**Background**

A regional roads authority mows embankments, ditches and basin sides that are too steep for a ride-on mower and dangerous to walk with a hand-guided one. Its districts will buy through a shared tender. They need a remote-controlled tracked slope mower that one operator steers from firm ground. The supplier should plan for about 600 machines a year. This is a middle-priced work machine: price counts in the award, but so do repairs in the districts' own workshops.

**Goals**

- Cutting width 550 mm.
- Cutting height set from the remote control, at least from 40 to 130 mm.
- Mows straight up and down banks of 30 degrees, and holds there when stopped.
- Travels at 3.5 km/h or more on the level.
- Works half a day, about four hours, with no break longer than ten minutes.
- If the radio signal is lost, or a stop control on the machine is pressed, the tracks stop and hold and the cutter loses its power.

**Constraints**

- At most 1,100 mm wide and 1,050 mm long, for the districts' trailers, and 650 mm high, to pass under low branches and barriers.
- At most 200 kg ready to work.
- Electrical system of 24 V, to suit the depots' chargers, with 2,000 W of rated drive power.
- Blade tips no faster than 95 m/s. The guards must pass the thrown-object test for rotary mowers.
- Works in rain, wet grass and dust, from -10 to 40 °C.
- Worn parts and electrical units can be changed with ordinary workshop tools.

# The design

### What a 30 degree bank asks for

I plan on 175 kg: 172 of pieces, the rest cables, fuel and oil. Up 30 degrees the weight pulls back with 175 × 9.81 × sin 30 = 858 N. Rolling in grass, taken as 0.15 of the load on the ground, adds about 220 N. At the track's 105 mm driving radius, 1,080 N is 113 N·m, or 57 N·m a side. If one track does all the work in a turn, it needs the whole 113.

Nor may it tip back. With the deck raised, the centre of gravity is estimated at 289 mm up. Rear idlers 590 mm behind the front ones would stand 212 mm behind it, and the nose would lift once the tracks grip with 212 / 289 = 0.73 of their load. Lugged rubber on grass is taken as 0.8, so a hard start could tip the machine before the tracks slip. The idlers are therefore 650 mm apart. That puts the rear ones 267 mm behind the centre of gravity, and the limit at 0.92.

The other cases are the deck's weight on its lift, on the level and nose down on the bank, the pull of the blades, and a stone leaving the deck.

### Where the power comes from, and what rises with the deck

| Choice | Taken | Rejected, and why |
|---|---|---|
| Cutter power | 4.5 kW petrol engine | Lead-acid batteries: 4 h at 2 kW is 8 kWh, about 200 kg at 40 Wh/kg. Lithium is lighter but premium-priced |
| Track supply | Alternator with two small batteries | Batteries alone: 20 Ah lasts under 20 minutes at the 60 A of a 30 degree climb |
| Cutter drive | Engine on the deck, cutter on its crankshaft | Engine fixed in the body, belt to a moving deck: 45 mm up or down over a 208 mm span skews the belt 12 degrees |
| Deck lift | Two actuators | One would need 1,670 N nose down on a 30 degree bank, and gives 1,500 N |

The width follows from the cut. Skirts 15 mm outside the blades make the deck 586 mm. Gaps of 15 mm and 4 mm side plates make the body 624 mm. A 150 mm track stands 23 mm off each side, giving 970 mm in all.

### Track drives

Each side has a 24 V, 1,000 W gear motor with a spring-applied brake, giving 80 N·m rated at 100 rpm and 140 N·m peak. That covers the 57 N·m climb, and the 113 N·m turn within the peak. Eleven teeth on a 60 mm pitch move 660 mm a turn, so 4.0 km/h.

- **Key:** 80 N·m at 12.5 mm is 6.4 kN. On 42 × 2.7 mm of flank that is 56 MPa, and 99 at peak.
- **Shaft:** peak pull is 1.33 kN. With both runs taut, 2.7 kN acts 46.5 mm from the keyway's inner end, about 100 MPa of bending in the 25 mm section less its keyway.
- **Bearings:** the motor's supplier must confirm that radial load.
- **Structure:** an 8 mm plate between two gussets carries each motor on the track beam.

Idlers sit in slots, and threaded studs push them out to tension the track.

The track has 33 links. In a turn on the climb, skidding at 0.8 of the load adds 240 N to the outer track's 540 N. That makes 82 N·m, under the 113. The track wraps the sprocket by 71 degrees, so at least two teeth always hold it, with 0.67 kN each at peak pull. Whether it can jump a tooth must be tried on the first machine.

### Lifting 50 kg level

Two pairs of 215 mm cranks form a parallelogram. Tie rods join front to rear, and a cross tube joins left to right. A 50 mm stroke turns the cranks 42 degrees and moves the cut from 20 to 150 mm in about 8 s.

On the level the top is worst: 490 N × 211 mm, shared by two actuators on 71 mm levers, is 730 N each. Nose down on a 30 degree bank the bottom is worst: 490 N × 198 mm on 58 mm levers, or 840 N each against 1,500 N. Their self-locking screws hold the deck. Each actuator pin is bolted to one fork plate and slides through the other, so the welded forks need no close width.

### Blades, guards and belt

At 2,800 rpm a 550 mm circle gives 81 m/s at the tips. Two swing blades fold back from stones. Each pulls about 4 kN: 0.22 kg at 209 mm radius. The blades are cranked down 10 mm, so their bolt heads stay 4 mm above the cut.

The skirts reach 10 mm below the blades. At front and rear hang rubber curtains, backed by steel strips that leave 50 mm of rubber free. The blades are at least 64 mm away, so a folded curtain cannot reach them.

A V-belt under the engine's platform drives the 28 V, 60 A alternator at about 4,400 rpm.

### Pieces for 600 machines a year

At this volume, laser cutting and folding need no press tools. Tabs in slots locate the welded plates.

| Pieces | Material | Process and its demands |
|---|---|---|
| Side plates, tray, beams, gussets, lugs | S235, mostly 3 to 4 mm; motor plates 8 | Laser, fold, weld, powder coat; 20 mm tabs with 0.2 play |
| Rails, crush tubes, cross tube | S235 tube | Sawn; side rails drilled |
| Hood, mesh, rear cover | S235, 1.5, 1 and 2 mm | Laser; hood and mesh rolled |
| Deck, ribs, platform | S235, 3, 8 and 4 mm | Laser; deck and platform folded |
| Cranks | S235, 8 mm | Laser, bush holes reamed |
| Sprockets | Ductile iron | Sand cast with 2 degree draft; hub bored and broached |
| Idlers, rollers | PA6-GF30 | Moulded with 1 degree draft; bearing seats bored |
| Axles, sleeves, cutter hub | Steel C45 | Turned, zinc plated |
| Blade carrier | S355, 8 mm | Laser, reamed |
| Blades, blade bolts | 42CrMo4 | Laser and folded, or turned; hardened |
| Pulleys | Aluminium 6061-T6 | Turned, broached |
| Curtains | Natural rubber, 4 mm | Steel-rule die |

Bought: tracks, gear motors, actuators, engine, alternator, belt, batteries, controller, radio, contactor, fuses, fan, lamps, connectors, bearings and fasteners.

### Stopping, and wires to a moving deck

The latching Stop button is normally closed and feeds every relay coil. Pressed, or with its lead broken, it opens the main contactor, applies the brakes and earths the ignition, whatever the processor does. A lost signal stops the controller directly, and the processor drops the contactor's and the ignition's relays.

Without a brake the blades would coast after every stop, so the engine is ordered with one on its flywheel. A spring applies it, and a 24 V solenoid on the ignition's relay holds it off. Its own switch earths the ignition too, so an unplugged lead also stops the engine. The order allows the solenoid 4 A to pull free and 0.5 A to hold, which the engine's maker must confirm.

Batteries and electrics sit in the rear box, cooled through a filter by an 80 mm fan. Motors, actuators and lamps plug into sealed sockets in its front wall.

The engine's two conduits run from grommets there to clips on the deck. At the lowest cut the upper one has about 410 mm to span. It gets 480 mm free and the lower one 465 mm, lengths to be tried on the first machine.

### Building and servicing it

1. Weld and coat the body, deck, platform, hood and front crank.
2. Fit wheels, tensioners, gear motors and sprockets.
3. Fit lift and bare deck while the engine bay is empty, so tools reach every bolt.
4. Build engine, alternator and belt on the platform; lower it in and bolt it from below. Add cutter and alternator cover.
5. Fit tracks, electrics and batteries, then rear cover and hood.

The rear cover unplugs on a 600 mm loop of cable. A new belt goes in through the deck's middle hole, but only with cutter and alternator off.

### Check against the brief

| Target | Verdict |
|---|---|
| 550 mm cut | Met: the blade tips run on a 550 mm circle |
| Height 40 to 130 mm | Met, 20 to 150; below 38 the curtains drag |
| 30 degrees straight | Drive torque met; by estimate it tips at 43 degrees or more. Grip, brake hold, tipping and the engine's oil supply at 30 degrees to be tested |
| 3.5 km/h | Met, 4.0 at rated motor speed |
| Half a day with short breaks | To be tested; the alternator matches the estimated 60 A climb |
| Safe stop | Circuit meets it, and a flywheel brake stops the blades; stopping times to be tested |
| 1,100 × 1,050 × 650 mm | Met: 970 × about 920 × 555; 940 long with the deck down, 576 high at the throttle lever with it up |
| 200 kg | 175 estimated; to be weighed |
| 24 V, 2,000 W | Met: two 24 V motors rated 1,000 W; about 840 W of each reaches its sprocket |
| 95 m/s; thrown objects | Met at 2,800 rpm, 81; 95 comes at 3,300 rpm, so the engine's order must cap its governor below that; guards to be tested |
| Rain, dust, temperature | To be tested; the vented box must not be jet-washed |
| Workshop repair | Met by bolted units and plugs; the belt is slow to change |
| Middle price | Not costed; pieces, bought units and assembly must be priced for 600 a year before the bid |

Weak spots. All stay open, and the first and the fourth must also be tested before release:

- Nose up, it should tip at about 46 degrees, and at 43 with the deck raised. On a 30 degree bank a bump that lifts the front idlers by 650 × sin 13 = 146 mm uses up those 13 degrees, and a lower one can do it together with a hard start. The rear idlers must go further back, or a tail support be added, and the controller's start ramp be set to suit. Steeper banks may be mown across only once tipping and sliding sideways have been worked out and tested.
- At full output the alternator takes about half the engine's torque, so the operator must slow down in thick grass on a climb. The buyer has yet to be asked whether that will do; if not, it needs a stronger engine.
- The engine runs at 47 Hz, and its pitching on the deck is estimated at 31 to 51 Hz. That allows resonance, so the deck must be stiffened or the platform set on rubber mounts, to bring the pitching clear of 47 Hz. The first machine's vibration must be measured.
- There is no blade clutch, so after a stop the blades turn until the flywheel brake has stopped the engine. How long that takes must be measured; if it is longer than the mower standard allows, a stronger brake or a clutch must go in.
- Cutting height has no read-out. A scale at a rear crank, or actuators that report their position, must be added.

design.py (build123d, millimetres) builds the pieces and their assembly, and ends with product, the parts list, where each made piece names the folder of its shop programs. Its other words: bodies: what moves as one, the first standing still; joins: how the copies of a body hold; joints: a tree, each at 0 in the pose drawn; loops: pins that close a linkage; couples: gears, screws, belts and cables; rolls: how it runs on the floor; cables: drawn only; order: each copy with the way it comes from, and how far; show: about six seconds of the product at work; along: threaded on before the wire is fixed; yearly: how many are made in a year; spec: the ratings, loads, sizes and flows of such a product; drives: what moves each axis; tools: tool points with their payload. Part 1 of 4:

FILE: design.py
"""Radio-controlled tracked slope mower, 550 mm cut.

Sizes are the machine's own: x to its right, y forward, z up. It stands on the floor heading toward -x.
"""
import functools
import math

from build123d import *


SIDES = (-1, 1)  # left, right
UP, DOWN, FORE, AFT, RIGHT, LEFT = (0, 0, 1), (0, 0, -1), (0, 1, 0), (0, -1, 0), (1, 0, 0), (-1, 0, 0)
STANCE = Rot(0, 0, 90)  # from the machine's axes to the floor's
ON = (Align.CENTER, Align.CENTER, Align.MIN)
UNDER = (Align.CENTER, Align.CENTER, Align.MAX)
SKIN, COVER, PLATE, HEAVY = 1.5, 2, 3, 4  # sheet thicknesses
CLEAR = {3: 3.4, 4: 4.5, 6: 6.6, 8: 9, 10: 11, 12: 12.5}  # clearance holes
CLINCH_HOLE, COVER_HOLE = 8.7, 8  # for a self-clinching M6 nut; for an M6 flange bolt through a cover
WELD_NUT = {8: (14, 6.5, 10.5, 0.9), 12: (19, 10, 14.8, 1.4)}  # DIN 929: across flats, height, the pilot's hole and its length
TAB, TAB_PLAY, TAB_SHORT = 20, 0.2, 0.5  # welded plates locate each other by tabs in slots

# Body
BODY_X, TOP_Z, NOSE_Y, TAIL_Y = 312, 555, 401, -490
WALL = HEAVY  # the side plates, which carry the track beams
INNER_X = BODY_X - WALL
COVER_X = INNER_X - 1  # half width of the hood and the rear cover
SILL_Z, LINTEL_Z, KEEL_Z, CHIN_Z = 312, 520, 134, 260
KEEL_Y, KNEE_Z = (-357, 204), 224
HOOD_Y, HOOD_R, HOOD_ANGLE, HOOD_HEM_Z, HOOD_LIP = 83, 400, 45, 305, 18
HOOD_AXIS = (105, TOP_Z - HOOD_R)
BOX_Y, PANEL_Y, PANEL_ANGLE = -305, -378, 44
PANEL_FOOT_Z = TOP_Z - (PANEL_Y - TAIL_Y) * math.tan(math.radians(PANEL_ANGLE))
TOP_RAIL = 36
PILLAR_Y, WINDOW_Y = (50, 100), 355
LOW_BRACE, HIGH_BRACE = (45, 75, 97), (32, 60, 82)  # radii of the two quarter-round braces
LOW_BRACE_AT, HIGH_BRACE_AT = (PILLAR_Y[0], 298), (BOX_Y, LINTEL_Z)
RAIL, RAIL_WALL, RAIL_R, RAIL_END_Y = 40, 3, 4.5, -40
FRONT_RAIL_Y = NOSE_Y - 2 - RAIL / 2
RAIL_PLUG_WELD = (274, 283)
TIE_DOWN, TIE_DOWN_D = (345, 286), 14
HOOD_BOLT_IN, HOOD_BOLT_ANGLES, HOOD_BOLT_Z, HOOD_RIB = 16, (3, 21, 39), (410, 333), 30
HOOD_WINDOWS = [  # x, and the way round the hood's curve
    [(245, 20), (245, 80), (110, 111), (110, 80)],
    [(205, 119), (205, 161), (100, 198), (100, 161)],
    [(160, 209), (160, 251), (92, 296), (92, 239)]]
HOOD_MIDDLE_WINDOWS = [(65, 79, 111), (57, 148, 198), (35, 245, 298)]  # half width, from, to
MESH, MESH_X, MESH_HOLE, MESH_PITCH = 1, 255, 5, 8
LAMP_X, LAMP_Z, LAMP_BODY, LAMP_PCD, LAMP_RING = 140, 364, 60, 76, 2
LAMP_LEAD, LEAD_CLIP, HOOK_W, HOOK_T, HOOK_MOUTH, HOOK_REACH = 3, (19, 13, 1.5), 8, 1, 2.2, 6  # a lamp's lead, and the base and hook of its clips
LEAD_X, LEAD_RAIL_Y, LEAD_HOOD_WAYS, LEAD_NOSE_X = 288, (-150, -10), (90, 290), 230  # the clips under the top rail, round the hood and behind its nose
FLOOR_Z, TRAY_LIP_Z, BULKHEAD_Y, BULKHEAD_Z = 319, 347, -358, 234
TRAY_TAB_Y, BULKHEAD_TAB_Z = (-403, -458), 279
DRAIN = (10, 12)  # a notch through the bend at each corner of the tray: width, reach
LEDGE_W, SEAL_W, SEAL_T, SEAL_SQUEEZED = 14, 10, 3, 2  # under both ends of the rear cover
LEDGE_AXIS = 3 * COVER + SEAL_SQUEEZED  # how far under the cover's face the centres of the ledge's bends lie
TAIL_BOLT_X, TAIL_BOLT_Z, LIP_BOLT_X, LIP_BOLT_Z = (-270, 0, 270), 333, (-200, 0, 200), 540
VENT_AT, FILTER_PITCH, VENT_SLOTS = (-403, 403), 82.5, 15
SOCKET_AT, SOCKET_PITCH = (-352, 490), 42
DEVICE_DOWN, DISPLAY_X, DISPLAY_CUT = 76, -228, (58, 29)
BUTTON_X, PILOT_X, DEVICE_HOLE = (-107, 73, 163, 253), -17, 22.3
RATING_AT, RATING_T = (242, 406), 0.8

# Running gear
TRACK_X, TRACK_W, LINKS, CARCASS, LUG, CORD = 410, 150, 33, 10, 14, 9
TRACK_Z = CARCASS + LUG  # the face that the wheels run on
BEAM_Y, BEAM_Z, BEAM_HALF, CHEEK_GAP = -20, 143, 330, 67.4
CHEEK_Z, CHEEK_R, CHEEK_HALF = 98, 33, 344
CHEEK_OUT = CHEEK_GAP / 2 + HEAVY
WHEEL_SLOT, WEB_Y, GUSSET_Y, GUSSET_FOOT = 32, 135, 200, 73
BEAM_TAB_Y, CHEEK_TAB_Y, GUSSET_TAB_Z, MOTOR_TAB_Z = 120, 90, 290, (180, 240)
IDLER_R, ROLLER_R, IDLER_Y, AXLE_SLOT = 80, 65, 325, (268, 350)
IDLER_Z, ROLLER_Z = TRACK_Z + IDLER_R, TRACK_Z + ROLLER_R
RIM_W, RIM_WALL, HUB_D, WHEEL_WEB, WHEEL_RIB, WHEEL_RIBS, MOULD_DRAFT = 28, 4, 41.5, 3, 2.2, 8, 1
AXLE_D, AXLE_TAP, BEARING_D, BEARING_W, SPACER_D, SPACER_L = 15, 22, 35, 11, 20, 15  # 6202
AXLE_L = 3 * SPACER_L + 2 * BEARING_W  # its bolts draw the cheeks onto it
SEAT_D, SEAT_L, SEAT_STOCK, HUB_BORE = BEARING_D - 0.08, 16, 0.6, 31
HUB_W = SPACER_L - 0.2 + 2 * SEAT_L  # the shoulders lie 0.1 clear of the bearings
CLIP_GROOVE, CLIP_SLOT, CLIP_T, CLIP_LAND = 37, 1.6, 1.5, 3.1  # circlip DIN 472 35 x 1.5
LUG_Y, LUG_T, STUD_OUT, STUD_L, STUD_THREAD, ANGLE_REACH = 233, 6, 17, 120, 100, 24
SPROCKET_AT, SPROCKET_R, TEETH, TOOTH, SPOKE_W, CAST_DRAFT = (-177, 278), 96, 11, 11, 26, 2
SPROCKET_HUB, SPROCKET_HUB_D, NUT_SEAT, NUT_RECESS = (-50, 14), 62, 8, 40
DRIVE_SHAFT, DRIVE_SHOULDER, DRIVE_KEY_Z, GEAR_NOSE, MOTOR_PLATE_T = 25, 30, -21.5, 18, 8
MOTOR_FACE_X, MOTOR_RISE, MOTOR_R, GEAR_CASE_R, MOTOR_PCD, MOTOR_PLATE_R = 341, 74, 59, 58, 92, 81
MOTOR_GUSSET_Y = [SPROCKET_AT[0] + e * (MOTOR_PLATE_R + HEAVY / 2) for e in SIDES]

# Deck lift: a parallelogram on two pairs of cranks
PIVOT_Y, PIVOT_Z = (310, 24), 295
ARM, ARM_ANGLE = 215, 35
ARM_TIP = (-ARM * math.cos(math.radians(ARM_ANGLE)), -ARM * math.sin(math.radians(ARM_ANGLE)))
ROD_PIN, TIE_PIN, CROSS_AT = (-26, 67), (-48, 62), (8, 114)  # from the pivot
CRANK_X, CRANK_T, CROSS_D, CROSS_WALL = 247, 8, 22, 2.5
BUSH_BORE, BUSH_D, BUSH_L, BUSH_FLANGE, BUSH_PRESS = 20, 26, 15, 3, 0.04
END_PLAY = 0.8  # to either side of a bush, for the scatter of the welded body and deck
SLEEVE_D, JOURNAL_L = 32, BUSH_L + 2 * END_PLAY
CRUSH_D, CRUSH_WALL, CRUSH_L, CRUSH_HOLE = 24, 5.5, 50, 24.25  # the tubes that take the pivot bolts' clamping through the rails
SLEEVE_SHOULDER = INNER_X - CRUSH_L - CRANK_X - CRANK_T / 2 - BUSH_FLANGE - END_PLAY
ACTUATOR_X, ANCHOR, CLOSED, STROKE, EYE_D, EYE_W = INNER_X - RAIL / 2, (110, 343), 155, 50, 10.2, 20
FORK_X = EYE_W / 2 + 1 + HEAVY / 2  # middle of the plates on either side of an eye
PUSH = Vector(0, PIVOT_Y[0] + ROD_PIN[0] - ANCHOR[0], PIVOT_Z + ROD_PIN[1] - ANCHOR[1])
# each eye's sleeve is bolted to the outer plate only, and slides through the inner one, so a fork may be 1 out after welding
EYE_PIN, ROD_COLLAR, SLEEVE_PLAY, SLEEVE_PROUD = 10, 16, 0.3, 1
ROD_SLEEVE_L = ACTUATOR_X + FORK_X - HEAVY / 2 - CRANK_X + CRANK_T / 2 + SLEEVE_PROUD
ANCHOR_SLEEVE_L = 2 * FORK_X + SLEEVE_PROUD
PEG_W, PEG_HOLE = 4.2, 6  # under each actuator lug
CROSS_HALF = ACTUATOR_X + FORK_X + HEAVY / 2
CLEVIS_L, CLEVIS_SLOT, CLEVIS_GRIP, CLEVIS_SLEEVE = 60, 40, 15, 14
TIE_L, TIE_THREAD = PIVOT_Y[0] - PIVOT_Y[1] - 2 * (CLEVIS_L - CLEVIS_GRIP), 40

# Deck, engine and cutter
DECK_X, DECK_Y, DECK_Z, SKIRT_Z, VALANCE_Z = 293, (-305, 391), 142, 58, 104
DECK_LUG_X = INNER_X - CRUSH_L + LUG_T / 2
RIB_H, RIB_T, RIB_TAB_X = 25, 8, 190  # from lug to lug, they stiffen the deck under the engine
CURTAIN_X, CURTAIN_Z, CURTAIN_T, CURTAIN_TOOTH = 270, (30, 132), 4, 30
CURTAIN_BOLT_X, CURTAIN_BOLT_Z = (-214, -107, 0, 107, 214), 119
STRIP_Z, STRIP_EAR = (80, 130), 35  # 50 of rubber hangs free below the strip, 64 or more from the blades
ENGINE_Y, PLATFORM_Z, ENGINE_PCD, ENGINE_H, CRANKSHAFT = 45, 187, 203, 258, 25  # mounting
EARTH_STUD, TAIL_PIPE, TAIL_PIPE_D, TAIL_PIPE_Z = (0, -100, 50), (135, 170), 20, 124  # the first two from the crankshaft
PLATFORM_X, PLATFORM_FOOT, PLATFORM_Y = 112, 29, (-238, 180)
PLATFORM_BOLTS = [(s * 128, y) for y in (-180, -10, 160) for s in SIDES]
BELT_SPAN, BELT_Z, BELT_W, BELT_DATUM, BELT_H, BELT_CROWN, BELT_ANGLE = 207.8, 164, 13, 11, 8, 3.3, 36  # section A, as it is bent
ENGINE_PITCH_D, ALTERNATOR_PITCH_D, PULLEY_W, PULLEY_BOSS, GROOVE = 125, 80, 20, 4, 12
ALTERNATOR_Y, ALTERNATOR_R, ALTERNATOR_H, ALTERNATOR_SHAFT = ENGINE_Y - BELT_SPAN, 55, 125, 15
ALTERNATOR_EAR, ALTERNATOR_FOOT, ALTERNATOR_SLIDE, ALTERNATOR_STUDS = 70, 12, 20, [(8, -15), (32, -15)]  # the studs: minus, plus
GUARD_X, GUARD_Y, GUARD_Z, GUARD_FOOT = 145, (-242, -105), 372, 28
GUARD_TOE_Y, GUARD_TOE_H = (-108, -76), 36  # its side feet stand ahead of the motors, so it lifts out between them
GUARD_BOLTS = [(s * x, y) for x, y in ((120, -259), (162, sum(GUARD_TOE_Y) / 2)) for s in SIDES]
THROTTLE_AT, THROTTLE_PITCH, THROTTLE_SWING, THROTTLE_TAP, THROTTLE_TAB_Y = (115, -155, 412), 36, 20, 15, 24
ENGINE_PLUG_AT = (170, -84, 385)
LOOM_Y, LOOM_Z, LOOM_FOOT_X, LOOM_TAB_X = -44, 255, 72, 84  # the bracket on the platform that holds the engine's conduits
CONDUITS = [(16, 160, -1), (13, 184, 1)]  # corrugated, NW 13 (bore 12.6) and NW 10 (bore 9.9); upper and lower: diameter, x in its P-clip, and the side of the clip's bolt
P_CLIP_W, P_CLIP_T, P_CLIP_GAP, P_CLIP_BEND, P_CLIP_REACH, P_CLIP_HOLE = 15, 1, 0.2, 1.5, 11, 6.4  # DIN 3016; the reach is from conduit to bolt
P_CLIP_LINER, P_CLIP_LIP, P_CLIP_WIDE, P_CLIP_RUN, P_CLIP_ARC = 1.8, 0.8, 17.4, 6, 285  # its rubber
CUT_D, BLADE_Z, BLADE_PIVOT, BLADE_W, BLADE_PLAY = 550, 68, 165, 60, 0.4
BLADE_L = math.sqrt((CUT_D / 2) ** 2 - (BLADE_W / 2) ** 2) - BLADE_PIVOT
BLADE_DROP, BLADE_KNEE, BLADE_SLOPE = 10, 28, 24  # cranked down, so that its bolt's head lies above the cut
EDGE_FROM, EDGE_ANGLE, EDGE_LAND, WING_FROM, WING_ANGLE = 55, 25, 0.4, 68, 22
BLADE_HEAD, BLADE_JOURNAL, BLADE_SPIGOT, BLADE_STUD = (30, 6), (22, HEAVY + BLADE_PLAY), (13.9, 5), (12, 26)  # the blade bolt's steps
CARRIER_Z, CARRIER_T, CARRIER_SEAT, DRIVE_BOLT_R = BLADE_Z + BLADE_DROP + BLADE_JOURNAL[1], 8, 14, 29
CUTTER_HUB_D, CUTTER_FLANGE, SHAFT_L, CRANK_KEY_Z = 44, (80, 12), 80, 151
CUTTER_HUB_L = BELT_Z - PULLEY_W / 2 - CARRIER_Z - CARRIER_T
KEYS = {15: (5, 5, 16, 3, 2.3), 25: (8, 7, 50, 4, 3.3)}  # DIN 6885 by shaft: width, height, length, depth in shaft and hub
KEY_CHAMFER, KEYWAY_PLAY = 0.3, 0.03

# Inside the rear box
BATTERY, TERMINAL = (181, 77, 167), (76, -25)
BATTERY_Y = BOX_Y - PLATE - BATTERY[1] / 2  # against the tray's front wall
PAD, BUFFER, PAD_SQUEEZED = (350, 60, 6), (300, 15, 6), 4  # foam under and behind the batteries
STOP_Y, STOP_HALF, STOP_H, STOP_TAB_X = BATTERY_Y - (BATTERY[1] + PLATE) / 2 - PAD_SQUEEZED, 160, 25, 120
STRAP_Y, STRAP_W, STRAP_BOLT_X = -340, 30, 199
CONTROLLER_AT, CONTROLLER_HOLES, CONTROLLER_H = (125, -440), (190, 60), 52
CONTROLLER_ROW, CONTROLLER_STUDS = 25, {"plus": -60, "left red": -36, "left black": -12, "right black": 12, "right red": 36, "minus": 60}
CONTROLLER_SOCKETS = {"left brake": (-78, 25), "right brake": (78, 25), "signal": (78, -20)}
BOARD_AT, BOARD, BOARD_T, STANDOFF = (-100, -440), (170, 60), 1.6, 15
BOARD_HOLES = [(x, s * 26) for x in (-81, 0, 81) for s in SIDES]
STANDOFFS = [(BOARD_AT[0] + x, BOARD_AT[1] + y) for x, y in BOARD_HOLES]
SOLENOID_AT, SOLENOID_PITCH = [(-250, -440), (242, -378)], 56  # main contactor and starter solenoid
RECEIVER, RECEIVER_AT = (46, 28, 15), (268, 412)  # on the front wall
AERIAL, AERIAL_AT = (20, 40, 5), (290, -250, TOP_Z - WALL)  # under the right top rail
FUSE_AT, FUSE_PITCH = [(-250, 440), (-250, 358)], 70  # main fuse and fuse block
GROMMETS, GROMMET_HOLE, GROMMET_BORE, GROMMET_TAIL = [(210, 478), (210, 446)], 20, 16, 19  # for the engine's two conduits
AERIAL_GROMMET, AERIAL_HOLE, AERIAL_LEAD = (268, 455), 6, 2
# sealed sockets in the front wall, one of each a side: x, z, thread, poles, and the length of the plug
WALL_SOCKETS = {"Motor": (275, 495, 29, 4, 50), "Lift": (238, 512, 13, 2, 36), "Lamp": (210, 512, 13, 3, 36)}
SOCKET_MOUTH, SOCKET_BACK, SOCKET_NUT = 13, 15, 5
COVER_PLUG_AT, COVER_SOCKET, COVER_PLUG = (-10, TAIL_Y + COVER, 425), (36, 24, 20), (26, 18, 14)  # inside the rear cover
TIE_W, TIE_T, TIE_HEAD = 4.8, 1.3, (8, 7.9, 5.6)
FAN_S, FAN_T, FAN_P, FAN_HOLE, FAN_FL, FAN_BORE = 80, 25, 71.5, 4.3, 4, 76.4  # side, depth, hole pitch, hole, flange, duct
FAN_HUB, FAN_BLADES, FAN_ARMS, FAN_ARM, FAN_WIRE = 35, 7, 4, 3, 1.4
TERMINAL_ROW = -23
BOARD_TERMINALS = {"supply": -70, "lift": -52.5, "lamps": -27, "starter": -10, "ignition": 10, "contactor": 27, "fan": 42, "buttons": 54, "receiver": 69}
TRANSMITTER_AT, STICKS = (-22, 45), (47, 28)


def polar(r, angle, about=(0, 0)):
    return about[0] + r * math.cos(math.radians(angle)), about[1] + r * math.sin(math.radians(angle))


def corners(pitch, about=(0, 0)):
    a, b = pitch if isinstance(pitch, tuple) else (pitch, pitch)
    return [(about[0] + i * a / 2, about[1] + j * b / 2) for i in SIDES for j in SIDES]


def facing(point, axis, x_dir=None):
    """A place whose z points along axis."""
    return Plane(point, x_dir=x_dir or (FORE if abs(axis[0]) > 0.9 else RIGHT), z_dir=axis).location


HOOD_BOLTS = [polar(HOOD_R - HOOD_BOLT_IN, 90 - a, HOOD_AXIS) for a in HOOD_BOLT_ANGLES] + [(NOSE_Y - HOOD_BOLT_IN, z) for z in HOOD_BOLT_Z]
PANEL = Plane((0, *polar(DEVICE_DOWN, 180 + PANEL_ANGLE, (PANEL_Y, TOP_Z))), x_dir=RIGHT, z_dir=(0, *polar(1, 90 + PANEL_ANGLE)))
WHEELS = [(BEAM_Y + IDLER_Y, IDLER_Z), (BEAM_Y - IDLER_Y, IDLER_Z), (BEAM_Y, ROLLER_Z)]  # front, rear, middle
LAMP_SCREWS = [polar(LAMP_PCD / 2, 90 + 120 * k) for k in range(3)]
MOTOR_BOLTS = [polar(MOTOR_PCD / 2, 45 + 90 * k) for k in range(4)]
CONTROLLER_SCREWS = corners(CONTROLLER_HOLES, CONTROLLER_AT)
SOLENOID_SCREWS = [(x + s * SOLENOID_PITCH / 2, y) for x, y in SOLENOID_AT for s in SIDES]
FUSE_SCREWS = [(x + s * FUSE_PITCH / 2, z) for x, z in FUSE_AT for s in SIDES]
ENGINE_BOLTS = [polar(ENGINE_PCD / 2, 90 + 120 * k) for k in range(3)]
LOOM_BOLTS = [(x + s * (d / 2 + P_CLIP_REACH), LOOM_Z) for d, x, s in CONDUITS]
DECK_PINS = [(y + ARM_TIP[0], PIVOT_Z + ARM_TIP[1]) for y in PIVOT_Y]
PEG_HOLES = [(e * FORK_X, ANCHOR[0]) for e in SIDES]
WALL_SOCKET_AT = {name: [(s * x, z) for s in SIDES] for name, (x, z, *_) in WALL_SOCKETS.items()}
MESH_ANGLE = 104  # where a sprocket tooth stands in the middle of the track's wrap


# ---------------------------------------------------------------- sketches

def rounded(*points):
    """A polygon; a corner with a third number is rounded with that radius."""
    with BuildSketch() as shape:
        with BuildLine():
            Polyline([p[:2] for p in points], close=True)
        make_face()
        for u, v, r in (p for p in points if len(p) == 3):
            fillet(shape.vertices().sort_by_distance((u, v))[0], r)
    return shape.sketch


def wrapped(*circles):
    """The outline of tangents round circles (u, v, r), taken anticlockwise; a negative radius is a hollow."""
    runs = []
    for (u, v, r), (u2, v2, r2) in zip(circles, circles[1:] + circles[:1]):
        out = math.degrees(math.atan2(v2 - v, u2 - u) - math.acos((r - r2) / math.hypot(u2 - u, v2 - v)))
        runs.append((polar(r, out, (u, v)), polar(r2, out, (u2, v2)), polar(1, out + 90)))
    with BuildSketch() as shape:
        with BuildLine():
            for (start, end, way), (after, _, _) in zip(runs, runs[1:] + runs[:1]):
                Line(start, end)
                TangentArc(end, after, tangent=way)
        make_face()
    return shape.sketch


def folded(points, t, r=None):
    """The section of a folded sheet with inside radius r: its metal lies to the left of the points."""
    r, line = r or t, [Vector(p) for p in points]
    left = [(b - a).normalized().rotate(Axis.Z, 90) for a, b in zip(line, line[1:])]
    near, far = [points[0]], [tuple(line[0] + left[0] * t)[:2]]
    for p, a, b in zip(line[1:], left, left[1:]):
        outside, q = a.cross(b).Z > 0, p + (a + b) * (t / (1 + a.dot(b)))
        near.append((p.X, p.Y, r + t * outside))
        far.append((q.X, q.Y, r + t * (not outside)))
    return rounded(*near, points[-1], tuple(line[-1] + left[-1] * t)[:2], *far[::-1])


def holes(points, d):
    """In a sketch: round holes."""
    with Locations(*points):
        Circle(d / 2, mode=Mode.SUBTRACT)


def rectangles(points, size, angle):
    with BuildSketch() as shape, Locations(*points):
        Rectangle(*size, rotation=angle)
    return shape.sketch


def tabs(points, through, angle=0):
    """Tabs on an edge that lies at angle; each ends just short of the far face of the plate that it goes through."""
    return rectangles(points, (TAB, 2 * (through - TAB_SHORT)), angle)


def tab_slots(points, t, angle=0):
    """Slots for the tabs of a plate t thick."""
    return rectangles(points, (TAB + TAB_PLAY, t + TAB_PLAY), angle)


def drill(plane, points, d, reach=1000):
    """In a part: holes square to the plane, as far as reach to either side."""
    with Locations(*[plane.location * Location(p) for p in points]):
        Cylinder(d / 2, 2 * reach, mode=Mode.SUBTRACT)


def turned(profile):
    """A round piece about z from its half section (radius, z)."""
    with BuildPart() as piece:
        revolve(Plane.XZ * rounded(*profile), Axis.Z)
    return piece.part


def keyway(bore):
    """In a part: the keyway of a hub, toward +x."""
    Box(bore / 2 + KEYS[bore][4], KEYS[bore][0] + KEYWAY_PLAY, 400, align=(Align.MIN, Align.CENTER, Align.CENTER), mode=Mode.SUBTRACT)


def key_place(shaft, z):
    """The floor of a key's pocket in a shaft along z, toward +x."""
    return facing((shaft / 2 - KEYS[shaft][3], 0, z), RIGHT, UP)


def keyseat(shaft, z):
    """In a part: the key's pocket in a shaft, toward +x."""
    width, height, length, *_ = KEYS[shaft]
    extrude(key_place(shaft, z) * slot(length, width), amount=height, mode=Mode.SUBTRACT)


def slot(length, width):
    return wrapped((-(length - width) / 2, 0, width / 2), ((length - width) / 2, 0, width / 2))


def hood_outline(inset, back_y, low_z):
    """All that lies more than inset under the hood's outer face, from back_y forward and above low_z."""
    r, end = HOOD_R - inset, polar(HOOD_R - inset, 90 - HOOD_ANGLE, HOOD_AXIS)
    nose = (NOSE_Y - inset, end[1] - (NOSE_Y - inset - end[0]) * math.tan(math.radians(HOOD_ANGLE)))
    with BuildSketch() as shape:
        with BuildLine():
            Polyline(end, nose, (nose[0], low_z), (back_y, low_z), (back_y, TOP_Z - inset), (HOOD_AXIS[0], TOP_Z - inset))
            RadiusArc((HOOD_AXIS[0], TOP_Z - inset), end, r)
        make_face()
        fillet(shape.vertices().sort_by_distance(nose)[0], max(3 * SKIN - inset, 3))
    return shape.sketch


def on_hood(way):
    """The plane that touches the hood so far round its curve."""
    angle = 90 - math.degrees(way / HOOD_R)
    return Plane((0, *polar(HOOD_R, angle, HOOD_AXIS)), x_dir=RIGHT, z_dir=(0, *polar(1, angle)))


def hood_windows():
    sides = [[(s * x, way) for x, way in window][::s] for window in HOOD_WINDOWS for s in SIDES]
    return sides + [[(x, a), (x, b), (-x, b), (-x, a)] for x, a, b in HOOD_MIDDLE_WINDOWS]


def lead_clips(s):
    """Where the clips of one lamp's lead stick, from its plug to the lamp. Their hooks open inboard, the last one upward."""
    inboard, seat = (-s, 0, 0), HOOD_R - math.sqrt((HOOD_R - SKIN) ** 2 - (LEAD_CLIP[1] / 2) ** 2)
    return [*[facing((s * LEAD_X, y, TOP_Z - WALL), DOWN, inboard) for y in LEAD_RAIL_Y],
            *[facing(skin.from_local_coords((s * LEAD_X, 0, -seat)), tuple(-skin.z_dir), inboard) for skin in map(on_hood, LEAD_HOOD_WAYS)],
            facing((s * LEAD_NOSE_X, NOSE_Y - SKIN, LAMP_Z), AFT, UP)]


# ---------------------------------------------------------------- welded body

def side_plate(side):
    with BuildSketch() as outline:
        add(hood_outline(0, 0, CHIN_Z))
        add(rounded((KEEL_Y[0], KEEL_Z, 3), (KEEL_Y[1], KEEL_Z, 3), (KEEL_Y[1], CHIN_Z, 30), (WINDOW_Y, CHIN_Z), (HOOD_Y, TOP_Z), (PANEL_Y, TOP_Z, 4),
                    (TAIL_Y, PANEL_FOOT_Z, 4), (TAIL_Y, SILL_Z, 4), (KEEL_Y[0], KNEE_Z, 3)))
        with BuildSketch(mode=Mode.SUBTRACT) as front_window:
            with Locations(HOOD_AXIS):
                Circle(LINTEL_Z - HOOD_AXIS[1])
            add(rounded((PILLAR_Y[1], SILL_Z), (WINDOW_Y, SILL_Z), (WINDOW_Y, TOP_Z), (PILLAR_Y[1], TOP_Z)), mode=Mode.INTERSECT)
            fillet(front_window.vertices().filter_by(lambda v: v.Y > SILL_Z + 1), 22)
            fillet(front_window.vertices().group_by(Axis.Y)[0], 8)
        with BuildSketch(mode=Mode.SUBTRACT) as middle_window:
            add(rounded((BOX_Y, SILL_Z, 15), (PILLAR_Y[0], SILL_Z), (PILLAR_Y[0], LINTEL_Z, 15), (BOX_Y, LINTEL_Z)))
            holes([LOW_BRACE_AT], 2 * LOW_BRACE[2])
            holes([HIGH_BRACE_AT], 2 * HIGH_BRACE[2])
            fillet([middle_window.vertices().sort_by_distance(p)[0] for p in (
                polar(LOW_BRACE[2], 90, LOW_BRACE_AT), polar(HIGH_BRACE[2], 0, HIGH_BRACE_AT), polar(HIGH_BRACE[2], 270, HIGH_BRACE_AT))], 6)
            with Locations(SPROCKET_AT):  # way in for the gear motor
                Circle(GEAR_CASE_R + 2)
                with Locations((0, MOTOR_RISE)):
                    Circle(MOTOR_R + 2)
        for at, (small, large, _) in ((LOW_BRACE_AT, LOW_BRACE), (HIGH_BRACE_AT, HIGH_BRACE)):
            with BuildSketch(mode=Mode.SUBTRACT) as eye:
                with Locations(at):
                    Circle(large)
                    Circle(small, mode=Mode.SUBTRACT)
                add(rounded((BOX_Y, SILL_Z + 4), (PILLAR_Y[0], SILL_Z + 4), (PILLAR_Y[0], LINTEL_Z), (BOX_Y, LINTEL_Z)), mode=Mode.INTERSECT)
                fillet(eye.vertices(), 3)
        rail_y = (BOX_Y + 7, HOOD_Y - 5)
        with Locations((sum(rail_y) / 2, TOP_Z)):  # the top rail's bend, and its reliefs
            Rectangle(rail_y[1] - rail_y[0], 4 * WALL, mode=Mode.SUBTRACT)
        with Locations((rail_y[0] - WALL / 2, TOP_Z), (rail_y[1] + WALL / 2, TOP_Z)):
            SlotOverall(6.5 * WALL, WALL, rotation=90, mode=Mode.SUBTRACT)
        holes(HOOD_BOLTS, CLEAR[6])
        holes([(y, PIVOT_Z) for y in PIVOT_Y], CLEAR[12])
        holes([TIE_DOWN], TIE_DOWN_D)
        add(tab_slots([(y, FLOOR_Z - PLATE / 2) for y in TRAY_TAB_Y], PLATE), mode=Mode.SUBTRACT)
        add(tab_slots([(BULKHEAD_Y, BULKHEAD_TAB_Z)], PLATE, 90), mode=Mode.SUBTRACT)
        add(tab_slots([(BEAM_Y + e * BEAM_TAB_Y, BEAM_Z - HEAVY / 2) for e in SIDES], HEAVY), mode=Mode.SUBTRACT)
        add(tab_slots([(GUSSET_Y, GUSSET_TAB_Z), *[(y, z) for y in MOTOR_GUSSET_Y for z in MOTOR_TAB_Z]], HEAVY, 90), mode=Mode.SUBTRACT)
        add(tab_slots([RAIL_PLUG_WELD], WALL), mode=Mode.SUBTRACT)
        if side < 0:  # air inlet and charging socket
            with Locations(VENT_AT):
                RectangleRounded(76, 76, 10, mode=Mode.SUBTRACT)
            with Locations(SOCKET_AT):
                RectangleRounded(29, 22, 2, mode=Mode.SUBTRACT)
            holes(corners(FILTER_PITCH, VENT_AT), 4)
            holes([(SOCKET_AT[0] + s * SOCKET_PITCH / 2, SOCKET_AT[1]) for s in SIDES], 3)
        else:  # the fan's outlet
            with Locations(VENT_AT), PolarLocations(0, VENT_SLOTS, 180):
                add(wrapped((15.5, 0, 1.5), (41, 0, 3)), mode=Mode.SUBTRACT)
            holes(corners(FAN_P, VENT_AT), CLEAR[4])
    rail = [(side * BODY_X, LINTEL_Z + 10), (side * BODY_X, TOP_Z), (side * (BODY_X - TOP_RAIL), TOP_Z)][::side]
    with BuildPart() as plate:
        extrude(Plane.YZ.offset(side * INNER_X) * outline.sketch, amount=WALL, dir=(side, 0, 0))
        extrude(Plane.XZ.offset(-rail_y[0]) * folded(rail, WALL), amount=rail_y[1] - rail_y[0], dir=FORE)
    return plate.part


def make_left_side_plate():
    return side_plate(-1)


def make_right_side_plate():
    return side_plate(1)


def box_tube():
    with BuildSketch() as section:
        RectangleRounded(RAIL, RAIL, RAIL_R)
        RectangleRounded(RAIL - 2 * RAIL_WALL, RAIL - 2 * RAIL_WALL, RAIL_R - RAIL_WALL, mode=Mode.SUBTRACT)
    return section.sketch


def make_side_rail():
    with BuildPart() as rail:
        extrude(Plane((0, RAIL_END_Y, SILL_Z - RAIL / 2), z_dir=FORE) * box_tube(), amount=FRONT_RAIL_Y - RAIL / 2 - RAIL_END_Y)
        drill(Plane.YZ, [(y, PIVOT_Z) for y in PIVOT_Y], CRUSH_HOLE)
        drill(Plane.YZ, [TIE_DOWN], TIE_DOWN_D)
        drill(Plane.XY.offset(SILL_Z), PEG_HOLES, PEG_HOLE, 2 * RAIL_WALL)
    return rail.part


def make_crush_tube():
    return ring(CRUSH_D - 2 * CRUSH_WALL, CRUSH_D, CRUSH_L)


def make_front_rail():
    with BuildPart() as rail:
        extrude(Plane.YZ * box_tube(), amount=INNER_X, both=True)
    return rail.part


def make_battery_tray():
    wall_y, lip_y, under = BOX_Y - PLATE / 2, TAIL_Y + COVER, FLOOR_Z - PLATE
    floor = Plane.XY.offset(FLOOR_Z)
    with BuildPart() as tray:
        extrude(Plane.YZ * folded([(lip_y, TRAY_LIP_Z), (lip_y, under), (BOX_Y, under), (BOX_Y, TOP_Z - 6)], PLATE), amount=INNER_X, both=True)
        wall = Plane.XZ.offset(-wall_y)
        extrude(floor * tabs([(s * INNER_X, y) for s in SIDES for y in TRAY_TAB_Y], WALL, 90), amount=PLATE, dir=DOWN)
        extrude(floor * tab_slots([(s * STOP_TAB_X, STOP_Y) for s in SIDES], PLATE), amount=PLATE, dir=DOWN, mode=Mode.SUBTRACT)
        with Locations(*[(s * INNER_X, y, under) for s in SIDES for y in (lip_y, BOX_Y)]):
            Box(2 * DRAIN[0], 2 * DRAIN[1], 2 * DRAIN[1], mode=Mode.SUBTRACT)
        drill(wall, GROMMETS, GROMMET_HOLE, PLATE)
        drill(wall, [AERIAL_GROMMET], AERIAL_HOLE, PLATE)
        for name, (_, _, d, *_) in WALL_SOCKETS.items():
            drill(wall, WALL_SOCKET_AT[name], d + 0.3, PLATE)
        drill(wall, [(x, LIP_BOLT_Z) for x in LIP_BOLT_X], CLINCH_HOLE, PLATE)
        drill(wall, FUSE_SCREWS, CLEAR[4], PLATE)
        drill(Plane.XZ.offset(-lip_y), [(x, TAIL_BOLT_Z) for x in TAIL_BOLT_X], CLINCH_HOLE, 2 * PLATE)
        drill(floor, [(s * STRAP_BOLT_X, STRAP_Y) for s in SIDES], CLINCH_HOLE, 2 * PLATE)
        drill(floor, CONTROLLER_SCREWS + SOLENOID_SCREWS, CLEAR[4], 2 * PLATE)
        drill(floor, STANDOFFS, 3, 2 * PLATE)
    return tray.part


def make_bulkhead():
    """The cross member under the battery tray."""
    top = FLOOR_Z - PLATE
    with BuildSketch() as plate:
        add(rounded((-INNER_X, BULKHEAD_Z), (INNER_X, BULKHEAD_Z), (INNER_X, top), (-INNER_X, top)))
        add(tabs([(s * INNER_X, BULKHEAD_TAB_Z) for s in SIDES], WALL, 90))
    return flat(plate.sketch, PLATE, Plane.XZ)


def under_cover(inset, t, width):
    """A strip that follows the rear cover, so far under its outer face, from the tray's wall to its lip."""
    top, back = TOP_Z - inset, TAIL_Y + inset
    crest = PANEL_Y + inset * math.tan(math.radians(PANEL_ANGLE / 2))
    foot = top - (crest - back) * math.tan(math.radians(PANEL_ANGLE))
    with BuildPart() as strip:
        extrude(Plane.YZ * folded([(BOX_Y - PLATE, top), (crest, top), (back, foot), (back, TRAY_LIP_Z)], t, LEDGE_AXIS - inset - t), amount=width / 2, both=True)
    return strip.part


def make_cover_ledge():
    return under_cover(COVER + SEAL_SQUEEZED, COVER, LEDGE_W)


def make_cover_seal():
    return under_cover(COVER + SEAL_SQUEEZED - SEAL_T, SEAL_T, SEAL_W)


def cheek(top):
    """A side of the track beam about its middle, with the idlers' slots."""
    with BuildSketch() as shape:
        with Locations((0, CHEEK_Z)):
            SlotCenterToCenter(2 * CHEEK_HALF, 2 * CHEEK_R)
            Rectangle(2 * BEAM_HALF, top - CHEEK_Z, align=(Align.CENTER, Align.MIN))
        with Locations(*[(s * sum(AXLE_SLOT) / 2, IDLER_Z) for s in SIDES]):
            SlotCenterToCenter(AXLE_SLOT[1] - AXLE_SLOT[0], CLEAR[10], mode=Mode.SUBTRACT)
        holes([(0, ROLLER_Z)], CLEAR[10])
        add(tab_slots([(e * LUG_Y, IDLER_Z) for e in SIDES], LUG_T, 90), mode=Mode.SUBTRACT)
    return shape.sketch


def make_track_beam():
    """About the track's middle; +x is outboard."""
    root, edge, waist = BODY_X - TRACK_X, CHEEK_OUT - 2 * HEAVY, -CHEEK_OUT - 6
    half = [(edge, BEAM_HALF), (WHEEL_SLOT / 2, BEAM_HALF, 3), (WHEEL_SLOT / 2, 210, 15), (-WHEEL_SLOT / 2, 210, 15), (-WHEEL_SLOT / 2, BEAM_HALF, 3),
            (waist, BEAM_HALF, 3), (waist, GUSSET_Y - BEAM_Y + 2, 45), (root, GUSSET_Y - BEAM_Y + 2)]
    with BuildPart() as beam:
        with BuildSketch(Plane.XY.offset(BEAM_Z - HEAVY)):
            add(rounded(*half, *[(p[0], -p[1], *p[2:]) for p in half[::-1]]))
            SlotOverall(140, WHEEL_SLOT, rotation=90, mode=Mode.SUBTRACT)
            add(tabs([(root, e * BEAM_TAB_Y) for e in SIDES], WALL, 90))
            add(tab_slots([(0, e * WEB_Y) for e in SIDES], HEAVY), mode=Mode.SUBTRACT)
            add(tab_slots([(HEAVY / 2 - CHEEK_OUT, e * CHEEK_TAB_Y) for e in SIDES], HEAVY, 90), mode=Mode.SUBTRACT)
        extrude(amount=HEAVY, dir=UP)
        extrude(Plane.XZ * folded([(CHEEK_OUT, BEAM_Z - 3 * HEAVY), (CHEEK_OUT, BEAM_Z), (edge - HEAVY, BEAM_Z)], HEAVY), amount=BEAM_HALF, both=True)
        extrude(Plane.YZ.offset(CHEEK_GAP / 2) * cheek(BEAM_Z - 2 * HEAVY), amount=HEAVY, dir=RIGHT)
    return beam.part


def flat(sketch, t, plane=Plane.YZ):
    """A flat plate, half its thickness to either side of the plane."""
    with BuildPart() as plate:
        extrude(plane * sketch, amount=t / 2, both=True)
    return plate.part


def make_inner_cheek():
    top = BEAM_Z - HEAVY
    with BuildSketch() as plate:
        add(cheek(top))
        add(tabs([(e * CHEEK_TAB_Y, top) for e in SIDES], HEAVY))
    return flat(plate.sketch, HEAVY)


def make_beam_web():
    x, top = CHEEK_GAP / 2, BEAM_Z - HEAVY
    with BuildSketch() as web:
        add(rounded((-x, 75), (x, 75), (x, top - 6), (x - 6, top), (6 - x, top), (-x, top - 6)))
        add(tabs([(0, top)], HEAVY))
    return flat(web.sketch, HEAVY, Plane.XZ)


def make_front_gusset():
    with BuildSketch() as gusset:
        add(rounded((0, BEAM_Z), (GUSSET_FOOT, BEAM_Z), (GUSSET_FOOT, BEAM_Z + 6), (7, BEAM_Z + 22, 60), (7, SILL_Z, 2), (0, SILL_Z)))
        add(tabs([(0, GUSSET_TAB_Z)], WALL, 90))
    return flat(gusset.sketch, HEAVY, Plane.XZ)


def make_motor_gusset():
    plate = MOTOR_FACE_X + MOTOR_PLATE_T / 2 - BODY_X
    with BuildSketch() as gusset:
        add(rounded((0, BEAM_Z), (GUSSET_FOOT, BEAM_Z), (GUSSET_FOOT, BEAM_Z + 6), (plate + 10, SPROCKET_AT[1], 3), (0, SPROCKET_AT[1])))
        add(tabs([(0, z) for z in MOTOR_TAB_Z], WALL, 90))
        add(tab_slots([(plate, z) for z in MOTOR_TAB_Z], MOTOR_PLATE_T, 90), mode=Mode.SUBTRACT)
    return flat(gusset.sketch, HEAVY, Plane.XZ)


def make_motor_plate():
    with BuildSketch() as plate:
        Circle(MOTOR_PLATE_R)
        Rectangle(2 * MOTOR_PLATE_R, SPROCKET_AT[1] - BEAM_Z, align=(Align.CENTER, Align.MAX))
        add(tabs([(e * MOTOR_PLATE_R, z - SPROCKET_AT[1]) for e in SIDES for z in MOTOR_TAB_Z], HEAVY, 90))
        holes([(0, 0)], 60.5)  # pilots the gear case's nose
        holes(MOTOR_BOLTS, CLEAR[8])
    return flat(plate.sketch, MOTOR_PLATE_T)


def lug(width, hole_at, head, hole, foot):
    """A lug that stands on v = 0, with a tab or peg as its foot."""
    with BuildSketch() as shape:
        add(rounded((-width / 2, 0), (width / 2, 0), (width / 2, hole_at + head, head - 1), (-width / 2, hole_at + head, head - 1)))
        add(foot)
        holes([(0, hole_at)], hole)
    return shape.sketch


def make_tension_lug():
    return flat(lug(34, STUD_OUT, 14, CLEAR[10], tabs([(0, 0)], HEAVY)), LUG_T)


def actuator_lug(hole):
    return flat(lug(24, ANCHOR[1] - SILL_Z, 12, hole, rectangles([(0, 0)], (PEG_W, 2 * RAIL_WALL), 0)), HEAVY)


def make_actuator_lug():
    return actuator_lug(CLEAR[6])


def make_inner_actuator_lug():
    return actuator_lug(EYE_PIN + SLEEVE_PLAY)


# ---------------------------------------------------------------- hood and rear cover

def make_hood():
    with BuildPart() as hood:
        with BuildSketch(Plane.YZ):
            add(hood_outline(0, HOOD_Y + 10, HOOD_HEM_Z))
            add(hood_outline(SKIN, HOOD_Y, HOOD_HEM_Z - 1), mode=Mode.SUBTRACT)
            add(folded([(HOOD_Y + 12, TOP_Z), (HOOD_Y, TOP_Z), (HOOD_Y, TOP_Z - HOOD_LIP)], SKIN, 2 * SKIN))
        extrude(amount=COVER_X, both=True)
        for window in hood_windows():
            middle = sum(way for _, way in window) / len(window)
            extrude(on_hood(middle) * rounded(*[(x, way - middle, 5) for x, way in window]), amount=10, both=True, mode=Mode.SUBTRACT)
        for s in SIDES:
            seat = Plane(facing((s * LAMP_X, NOSE_Y, LAMP_Z), FORE, LEFT))
            drill(seat, [(0, 0)], LAMP_BODY + 0.5, 5)
            drill(seat, LAMP_SCREWS, CLEAR[4], 5)
    return hood.part


def mesh_holes():
    """Staggered holes wherever the hood has a window."""
    def within(x, way, window):
        return all((c - a) * (way - b) - (d - b) * (x - a) > 1.5 * math.hypot(c - a, d - b) for (a, b), (c, d) in zip(window, window[1:] + window[:1]))
    rise, columns = MESH_PITCH * math.sin(math.radians(60)), MESH_X // MESH_PITCH
    grid = [((i + j % 2 / 2) * MESH_PITCH, j * rise) for j in range(45) for i in range(-columns, columns)]
    return [p for p in grid if any(within(*p, window) for window in hood_windows())]


def make_hood_mesh():
    r, end = HOOD_R - SKIN, 90 - HOOD_ANGLE + 0.5
    with BuildPart() as mesh:
        with BuildSketch(Plane.YZ):
            with Locations(HOOD_AXIS):
                Circle(r)
                Circle(r - MESH, mode=Mode.SUBTRACT)
                Polygon((0, 0), polar(2 * r, end), (0, 2 * r), align=None, mode=Mode.INTERSECT)
                with Locations((0, r)):
                    Rectangle(12, MESH, align=(Align.MAX, Align.MAX))
        extrude(amount=MESH_X, both=True)
        with Locations(*[on_hood(way).location * Location((x, 0, -2)) for x, way in mesh_holes()]):
            Cylinder(MESH_HOLE / 2, 3, mode=Mode.SUBTRACT)
    return mesh.part


def make_hood_rib():
    with BuildSketch() as rib:
        add(hood_outline(SKIN, HOOD_AXIS[0] - 5, SILL_Z + 4))
        add(hood_outline(HOOD_RIB, HOOD_Y, SILL_Z), mode=Mode.SUBTRACT)
        holes(HOOD_BOLTS, CLINCH_HOLE)
    return flat(rib.sketch, PLATE)


def make_rear_cover():
    lip_y = BOX_Y + COVER
    section = [(lip_y, LIP_BOLT_Z - 12), (lip_y, TOP_Z), (PANEL_Y, TOP_Z), (TAIL_Y, PANEL_FOOT_Z), (TAIL_Y, FLOOR_Z - PLATE)]
    with BuildPart() as cover:
        extrude(Plane.YZ * folded(section, COVER), amount=COVER_X, both=True)
        drill(Plane.XZ.offset(-lip_y), [(x, LIP_BOLT_Z) for x in LIP_BOLT_X], COVER_HOLE, 5)
        drill(Plane.XZ.offset(-TAIL_Y), [(x, TAIL_BOLT_Z) for x in TAIL_BOLT_X], COVER_HOLE, 5)
        drill(PANEL, [(x, 0) for x in (*BUTTON_X, PILOT_X)], DEVICE_HOLE, 5)
        with Locations(PANEL.location * Location((DISPLAY_X, 0))):
            Box(*DISPLAY_CUT, 10, mode=Mode.SUBTRACT)
    return cover.part


def make_rating_plate():
    with BuildSketch() as plate:
        RectangleRounded(122, 70, 3)
    return flat(plate.sketch, RATING_T, Plane.XZ)

def make_battery_stop():
    with BuildSketch() as stop:
        add(rounded((-STOP_HALF, 0), (STOP_HALF, 0), (STOP_HALF, STOP_H, 5), (-STOP_HALF, STOP_H, 5)))
        add(tabs([(s * STOP_TAB_X, 0) for s in SIDES], PLATE))
    return flat(stop.sketch, PLATE, Plane.XZ)


def foam(length, width, t):
    with BuildPart() as pad:
        with BuildSketch():
            RectangleRounded(length, width, t)
        extrude(amount=t)
    return pad.part


def make_battery_pad():
    return foam(*PAD)


def make_battery_buffer():
    return foam(*BUFFER)


def make_battery_strap():
    x, foot, top = BATTERY[0] + COVER, STRAP_BOLT_X + 11, PAD_SQUEEZED + BATTERY[2]
    with BuildPart() as strap:
        extrude(Plane.XZ * folded([(-foot, 0), (-x, 0), (-x, top), (x, top), (x, 0), (foot, 0)], COVER), amount=STRAP_W / 2, both=True)
        drill(Plane.XY, [(s * STRAP_BOLT_X, 0) for s in SIDES], CLEAR[6], 5)
    return strap.part


# ---------------------------------------------------------------- running gear

def wheel(radius, moulded=False):
    """A ribbed nylon wheel, parted at z = 0. As moulded, its middle is shut and its two bearing seats are still to be bored."""
    lean, rim, hub, shoulder = math.tan(math.radians(MOULD_DRAFT)), RIM_W / 2, HUB_W / 2, HUB_W / 2 - SEAT_L
    web, inside, hollow = WHEEL_WEB / 2, radius - RIM_WALL, SEAT_D / 2 - SEAT_STOCK
    half = [(radius, 0), (radius - rim * lean, rim, 1.5), (inside + rim * lean, rim, 0.8), (inside, web, 1), (HUB_D / 2 + hub * lean, web, 1), (HUB_D / 2, hub, 0.8)]
    if moulded:
        half += [(hollow + hub * lean, hub), (hollow, 1), (0, 1), (0, 0)]
    else:
        seat, groove, land = SEAT_D / 2, CLIP_GROOVE / 2, hub - CLIP_LAND
        half += [(seat + 0.5, hub), (seat, hub - 0.5), (seat, land), (groove, land), (groove, land - CLIP_SLOT), (seat, land - CLIP_SLOT),
                 (seat, shoulder), (hollow + shoulder * lean, shoulder), (hollow, 1), (0, 1), (0, 0)]

    def ribs(start, end, high, phase):
        thin, tip = WHEEL_RIB / 2, WHEEL_RIB / 2 - high * lean
        section = rounded((-thin, 0), (-tip, -high), (tip, -high), (thin, 0), (tip, high), (-tip, high))
        for k in range(WHEEL_RIBS):
            way = Vector(*polar(1, 360 * (k + phase) / WHEEL_RIBS))
            yield Plane(way * start, x_dir=Vector(UP).cross(way), z_dir=way) * section, end - start, way

    with BuildPart() as piece:
        revolve(Plane.XZ * rounded(*half, *[(p[0], -p[1], *p[2:]) for p in half[-2:0:-1]]), Axis.Z)
        for section, reach, way in (*ribs(HUB_D / 2 - 1, inside + 1, rim - 2, 0), *ribs(0, hollow + 0.4, shoulder + 0.4 * moulded, 0.5)):
            extrude(section, amount=reach, dir=way)
        if not moulded:  # the inner ribs' ends stay as the bearings' shoulders
            Hole(HUB_BORE / 2)
    return piece.part


def make_idler():
    return wheel(IDLER_R)


def make_roller():
    return wheel(ROLLER_R)


def make_axle():
    r, half = AXLE_D / 2 - 0.005, AXLE_L / 2
    return turned([(5, -half), (r - 0.5, -half), (r, 0.5 - half), (r, half - 0.5), (r - 0.5, half), (5, half),
                   (5, half - AXLE_TAP), (4.25, half - AXLE_TAP), (4.25, AXLE_TAP - half), (5, AXLE_TAP - half)])


def make_wheel_spacer():
    with BuildPart() as spacer:
        Cylinder(SPACER_D / 2, SPACER_L)
        Hole(AXLE_D / 2 + 0.25)
    return spacer.part


def make_tension_angle():
    """About the axle bolt, on the cheek's face; the stud points along +x."""
    with BuildPart() as angle:
        extrude(Plane.XZ * folded([(-16, 0), (ANGLE_REACH, 0), (ANGLE_REACH, STUD_OUT + 13)], HEAVY), amount=14, both=True)
        fillet(angle.edges().filter_by(Axis.X).group_by(Axis.Z)[-1], 6)
        fillet(angle.edges().filter_by(Axis.Z).group_by(Axis.X)[0], 4)
        drill(Plane.XY, [(0, 0)], CLEAR[10])
    return angle.part


def rod(d, length):
    with BuildPart() as piece:
        Cylinder(d / 2, length, align=ON)
    return piece.part


def make_tension_stud():
    return rod(10, STUD_L)


def sprocket_casting(stock=0):
    """The casting, parted at z = 0; stock is left on the hub's two faces."""
    lean, rim, web, inside, blend = math.tan(math.radians(CAST_DRAFT)), 12, 7, SPROCKET_R - 15, 3
    low, high, hub = SPROCKET_HUB[0] - stock, SPROCKET_HUB[1] + stock, SPROCKET_HUB_D / 2
    face = lambda s, end: [(0, end), (hub - abs(end) * lean, end), (hub - web * lean, s * web, blend), (inside, s * web, blend),
                           (inside + (rim - web) * lean, s * rim, 1.5), (SPROCKET_R - rim * lean, s * rim, 3)]
    tooth = rounded((SPROCKET_R - 6, -13), (SPROCKET_R + TOOTH, -6.5, 5), (SPROCKET_R + TOOTH, 6.5, 5), (SPROCKET_R - 6, 13))
    with BuildSketch() as windows:
        Circle(inside - blend - 1)
        Circle(hub + blend + 1, mode=Mode.SUBTRACT)
        with PolarLocations(0, 2, 45, 180):
            Rectangle(2 * SPROCKET_R, SPOKE_W, mode=Mode.SUBTRACT)
        fillet(windows.vertices(), 5)
    with BuildPart() as casting:
        revolve(Plane.XZ * rounded(*face(-1, low), (SPROCKET_R, 0), *face(1, high)[::-1]), Axis.Z)
        for way in (UP, DOWN):
            extrude(windows.sketch, amount=rim, dir=way, taper=-CAST_DRAFT, mode=Mode.SUBTRACT)
            for k in range(TEETH):
                extrude(Rot(0, 0, 360 * k / TEETH) * tooth, amount=8, dir=way, taper=CAST_DRAFT * 2)
        with Locations((0, 0, web + 4)), PolarLocations((hub + inside) / 2, 4, 45):  # a flute along each spoke
            Cylinder(6, 26, rotation=(0, 90, 0), mode=Mode.SUBTRACT)
            with GridLocations(26, 1, 2, 1):
                Sphere(6, rotation=(0, 90, 0), mode=Mode.SUBTRACT)
    return casting.part


def make_sprocket():
    with BuildPart() as sprocket:
        add(sprocket_casting())
        with Locations((0, 0, SPROCKET_HUB[1])):
            CounterBoreHole(DRIVE_SHAFT / 2, NUT_RECESS / 2, SPROCKET_HUB[1] - NUT_SEAT)
        keyway(DRIVE_SHAFT)
    return sprocket.part


def track_line(out):
    """The track's outline so far outside the face that the wheels run on."""
    return wrapped((*WHEELS[1], IDLER_R + out), (*WHEELS[0], IDLER_R + out), (*SPROCKET_AT, SPROCKET_R + out))


def block(base, top, low, high, shift=0):
    """A tapered tread block or guide horn; shift leans it across the track."""
    with BuildPart() as piece:
        with BuildSketch(Plane.XY.offset(low)):
            Rectangle(*base)
        with BuildSketch(Plane((shift, 0, high))):
            Rectangle(*top)
        loft(ruled=True)
    return piece.part


def make_track():
    """Rubber track 150 x 60 x 33, with a pocket for a sprocket tooth and two guide horns at each link."""
    # the links are spread evenly round the wheels, within 2% of their pitch, which the idlers' slots take up
    cords = track_line(CORD).wire()
    start = cords.param_at_point(polar(SPROCKET_R + CORD, MESH_ANGLE, SPROCKET_AT))

    def links(phase):
        places = []
        for k in range(LINKS):
            u = (start + (k + phase) / LINKS) % 1
            p, out = cords.position_at(u), cords.tangent_at(u).rotate(Axis.Z, 90)
            out *= math.copysign(1, out.dot(p - Vector(BEAM_Y, BEAM_Z)))
            p -= out * CORD
            places.append(facing((0, p.X, p.Y), (0, out.X, out.Y), RIGHT))
        return places

    with BuildPart() as edge_block:
        add(block((33, 36), (23, 17), CARCASS - 4, TRACK_Z))
        with Locations((0, 0, TRACK_Z)), GridLocations(1, 5.5, 1, 2):
            Box(33, 1.5, 3, mode=Mode.SUBTRACT)  # sipes
    with BuildPart() as ribs, Locations((0, 0, 0.4)), GridLocations(1, 5, 1, 3):
        Box(36, 1.5, 2)  # on the inner face, beside the horns
    with BuildPart() as track:
        for out, width in ((CARCASS, TRACK_W), (CARCASS + 3, 26)):
            extrude(Plane.YZ * (track_line(out) - track_line(0)), amount=width / 2, both=True)
        tread = [(0, 29, block((42, 36), (26, 17), CARCASS - 4, TRACK_Z)), (0.5, 58, edge_block.part), (0.5, 56, ribs.part),
                 (0.5, 30, block((48, 19), (44, 8), CARCASS - 4, TRACK_Z - 6)), (0.5, 24.5, block((17, 22), (8, 9), 2, -21))]
        add([place * Pos(s * x, 0) * shape for phase, x, shape in tread for place in links(phase) for s in SIDES])
        add([place * block((40, 28), (40, 14), CARCASS - 2, TRACK_Z - 6) for place in links(0)])
        add([place * block((20, 32), (20, 20), -3, TOOTH + 1) for place in links(0)], mode=Mode.SUBTRACT)
    return track.part


def make_gear_case():
    """The gear motor's pieces stand on the mounting face; z is outboard along the output shaft, y up."""
    with BuildPart() as case:
        Cylinder(GEAR_CASE_R, 44, align=UNDER)
        Cylinder(30, GEAR_NOSE, align=ON)
        with Locations((0, MOTOR_RISE, -36)):
            Cylinder(MOTOR_R, 14, align=ON)
            Cylinder(MOTOR_R - 2, 120, align=UNDER, mode=Mode.SUBTRACT)
        chamfer(case.edges().filter_by(GeomType.CIRCLE).group_by(Axis.Z)[-1], 2)
        with Locations((0, MOTOR_RISE, -22)), PolarLocations(MOTOR_R - 10, 3, 10, 240):
            Cylinder(4, 6, mode=Mode.SUBTRACT)  # tie screws
        drill(Plane.XY, MOTOR_BOLTS, 8, 18)
        drill(Plane.XY, [(0, 0)], DRIVE_SHOULDER + 0.1, GEAR_NOSE)
    return case.part


def make_motor_can():
    with BuildPart() as can:
        with Locations((0, MOTOR_RISE, -36)):
            Cylinder(MOTOR_R - 2, 120, align=UNDER)
    return can.part


def make_motor_brake():
    with BuildPart() as cap:
        with Locations((0, MOTOR_RISE, -156)):
            Cylinder(MOTOR_R, 21, align=UNDER)
            chamfer(cap.edges().group_by(Axis.Z)[0], 5)
            Cylinder(20, 25, align=UNDER)
            with PolarLocations(36, 6):
                Box(34, 4, 24, align=UNDER)
    return cap.part


def make_drive_shaft():
    """About the sprocket's middle plane."""
    inner, shoulder = MOTOR_FACE_X - GEAR_NOSE - TRACK_X, DRIVE_SHOULDER / 2
    with BuildPart() as shaft:
        add(turned([(0, inner), (shoulder, inner), (shoulder, SPROCKET_HUB[0]), (DRIVE_SHAFT / 2 - 0.01, SPROCKET_HUB[0]), (DRIVE_SHAFT / 2 - 0.01, NUT_SEAT - 2),
                    (DRIVE_SHAFT / 2 - 1, NUT_SEAT - 1), (6, NUT_SEAT - 1), (6, NUT_SEAT + 19), (5, NUT_SEAT + 20), (0, NUT_SEAT + 20)]))
        keyseat(DRIVE_SHAFT, DRIVE_KEY_Z)
    return shaft.part


# ---------------------------------------------------------------- deck lift

def crank(*upper):
    """A bell crank about its pivot: the lift arm, and what stands above the pivot."""
    with BuildSketch() as shape:
        add(wrapped((*ARM_TIP, 23), (0, 0, 26), *upper, (-70, 4, -22)))
        holes([(0, 0), ARM_TIP], BUSH_D)
        holes([TIE_PIN], CLEVIS_SLEEVE + 0.4)
    return shape.sketch


def make_front_crank():
    with BuildSketch() as plate:
        add(crank((*CROSS_AT, 19), (*TIE_PIN, 14)))
        holes([CROSS_AT], CROSS_D + 0.3)
        holes([ROD_PIN], ROD_COLLAR + SLEEVE_PLAY)
    return flat(plate.sketch, CRANK_T)


def make_rear_crank():
    return flat(crank((-4, 52, -20), (*TIE_PIN, 19)), CRANK_T)


def make_crank_cheek():
    with BuildSketch() as plate:
        add(wrapped((6, 38, 6), (*CROSS_AT, 16), (*ROD_PIN, 12), (-38, 48, -8), (-20, 38, 6)))
        holes([CROSS_AT], CROSS_D + 0.3)
        holes([ROD_PIN], CLEAR[6])
    return flat(plate.sketch, HEAVY)


def make_cross_tube():
    with BuildPart() as tube:
        with BuildSketch(Plane.YZ):
            Circle(CROSS_D / 2)
            Circle(CROSS_D / 2 - CROSS_WALL, mode=Mode.SUBTRACT)
        extrude(amount=CROSS_HALF, both=True)
    return tube.part


def sleeve_profile(bore, journal, journal_l, collar, collar_l):
    """A journal that stands on a collar; z = 0 is the shoulder between them."""
    return [(bore / 2, -collar_l), (collar / 2 - 0.5, -collar_l), (collar / 2, 0.5 - collar_l), (collar / 2, 0), (journal / 2, 0),
            (journal / 2, journal_l - 0.4), (journal / 2 - 0.4, journal_l), (bore / 2, journal_l)]


PIVOT_SLEEVE = (CLEAR[12], BUSH_BORE - 0.06, JOURNAL_L, SLEEVE_D, SLEEVE_SHOULDER)
ROD_SLEEVE = (CLEAR[6], EYE_PIN, EYE_W + 2, ROD_COLLAR, ROD_SLEEVE_L - EYE_W - 2)


def make_pivot_sleeve():
    return turned(sleeve_profile(*PIVOT_SLEEVE))


def make_rod_sleeve():
    return turned(sleeve_profile(*ROD_SLEEVE))


def make_tie_rod():
    return rod(10, TIE_L)


def make_pivot_bush():
    bore, r, end = BUSH_BORE / 2, (BUSH_D + BUSH_PRESS) / 2, BUSH_FLANGE - BUSH_L
    return turned([(bore, end), (r - 0.4, end), (r, end + 0.4), (r, 0), (SLEEVE_D / 2, 0), (SLEEVE_D / 2, BUSH_FLANGE), (bore, BUSH_FLANGE)])


def make_clevis():
    """DIN 71752 G10 x 40: the pin along x at the origin, the thread along +z."""
    with BuildPart() as clevis:
        extrude(Plane.YZ * rounded((-10, -12, 8), (10, -12, 8), (10, CLEVIS_SLOT + 6), (-10, CLEVIS_SLOT + 6)), amount=10, both=True)
        Cylinder(9, CLEVIS_L, align=ON)
        Box(10, 30, 2 * CLEVIS_SLOT, mode=Mode.SUBTRACT)
        drill(Plane.YZ, [(0, 0)], 10.1)
        drill(Plane.XY.offset(CLEVIS_L), [(0, 0)], 10, 21)
    return clevis.part
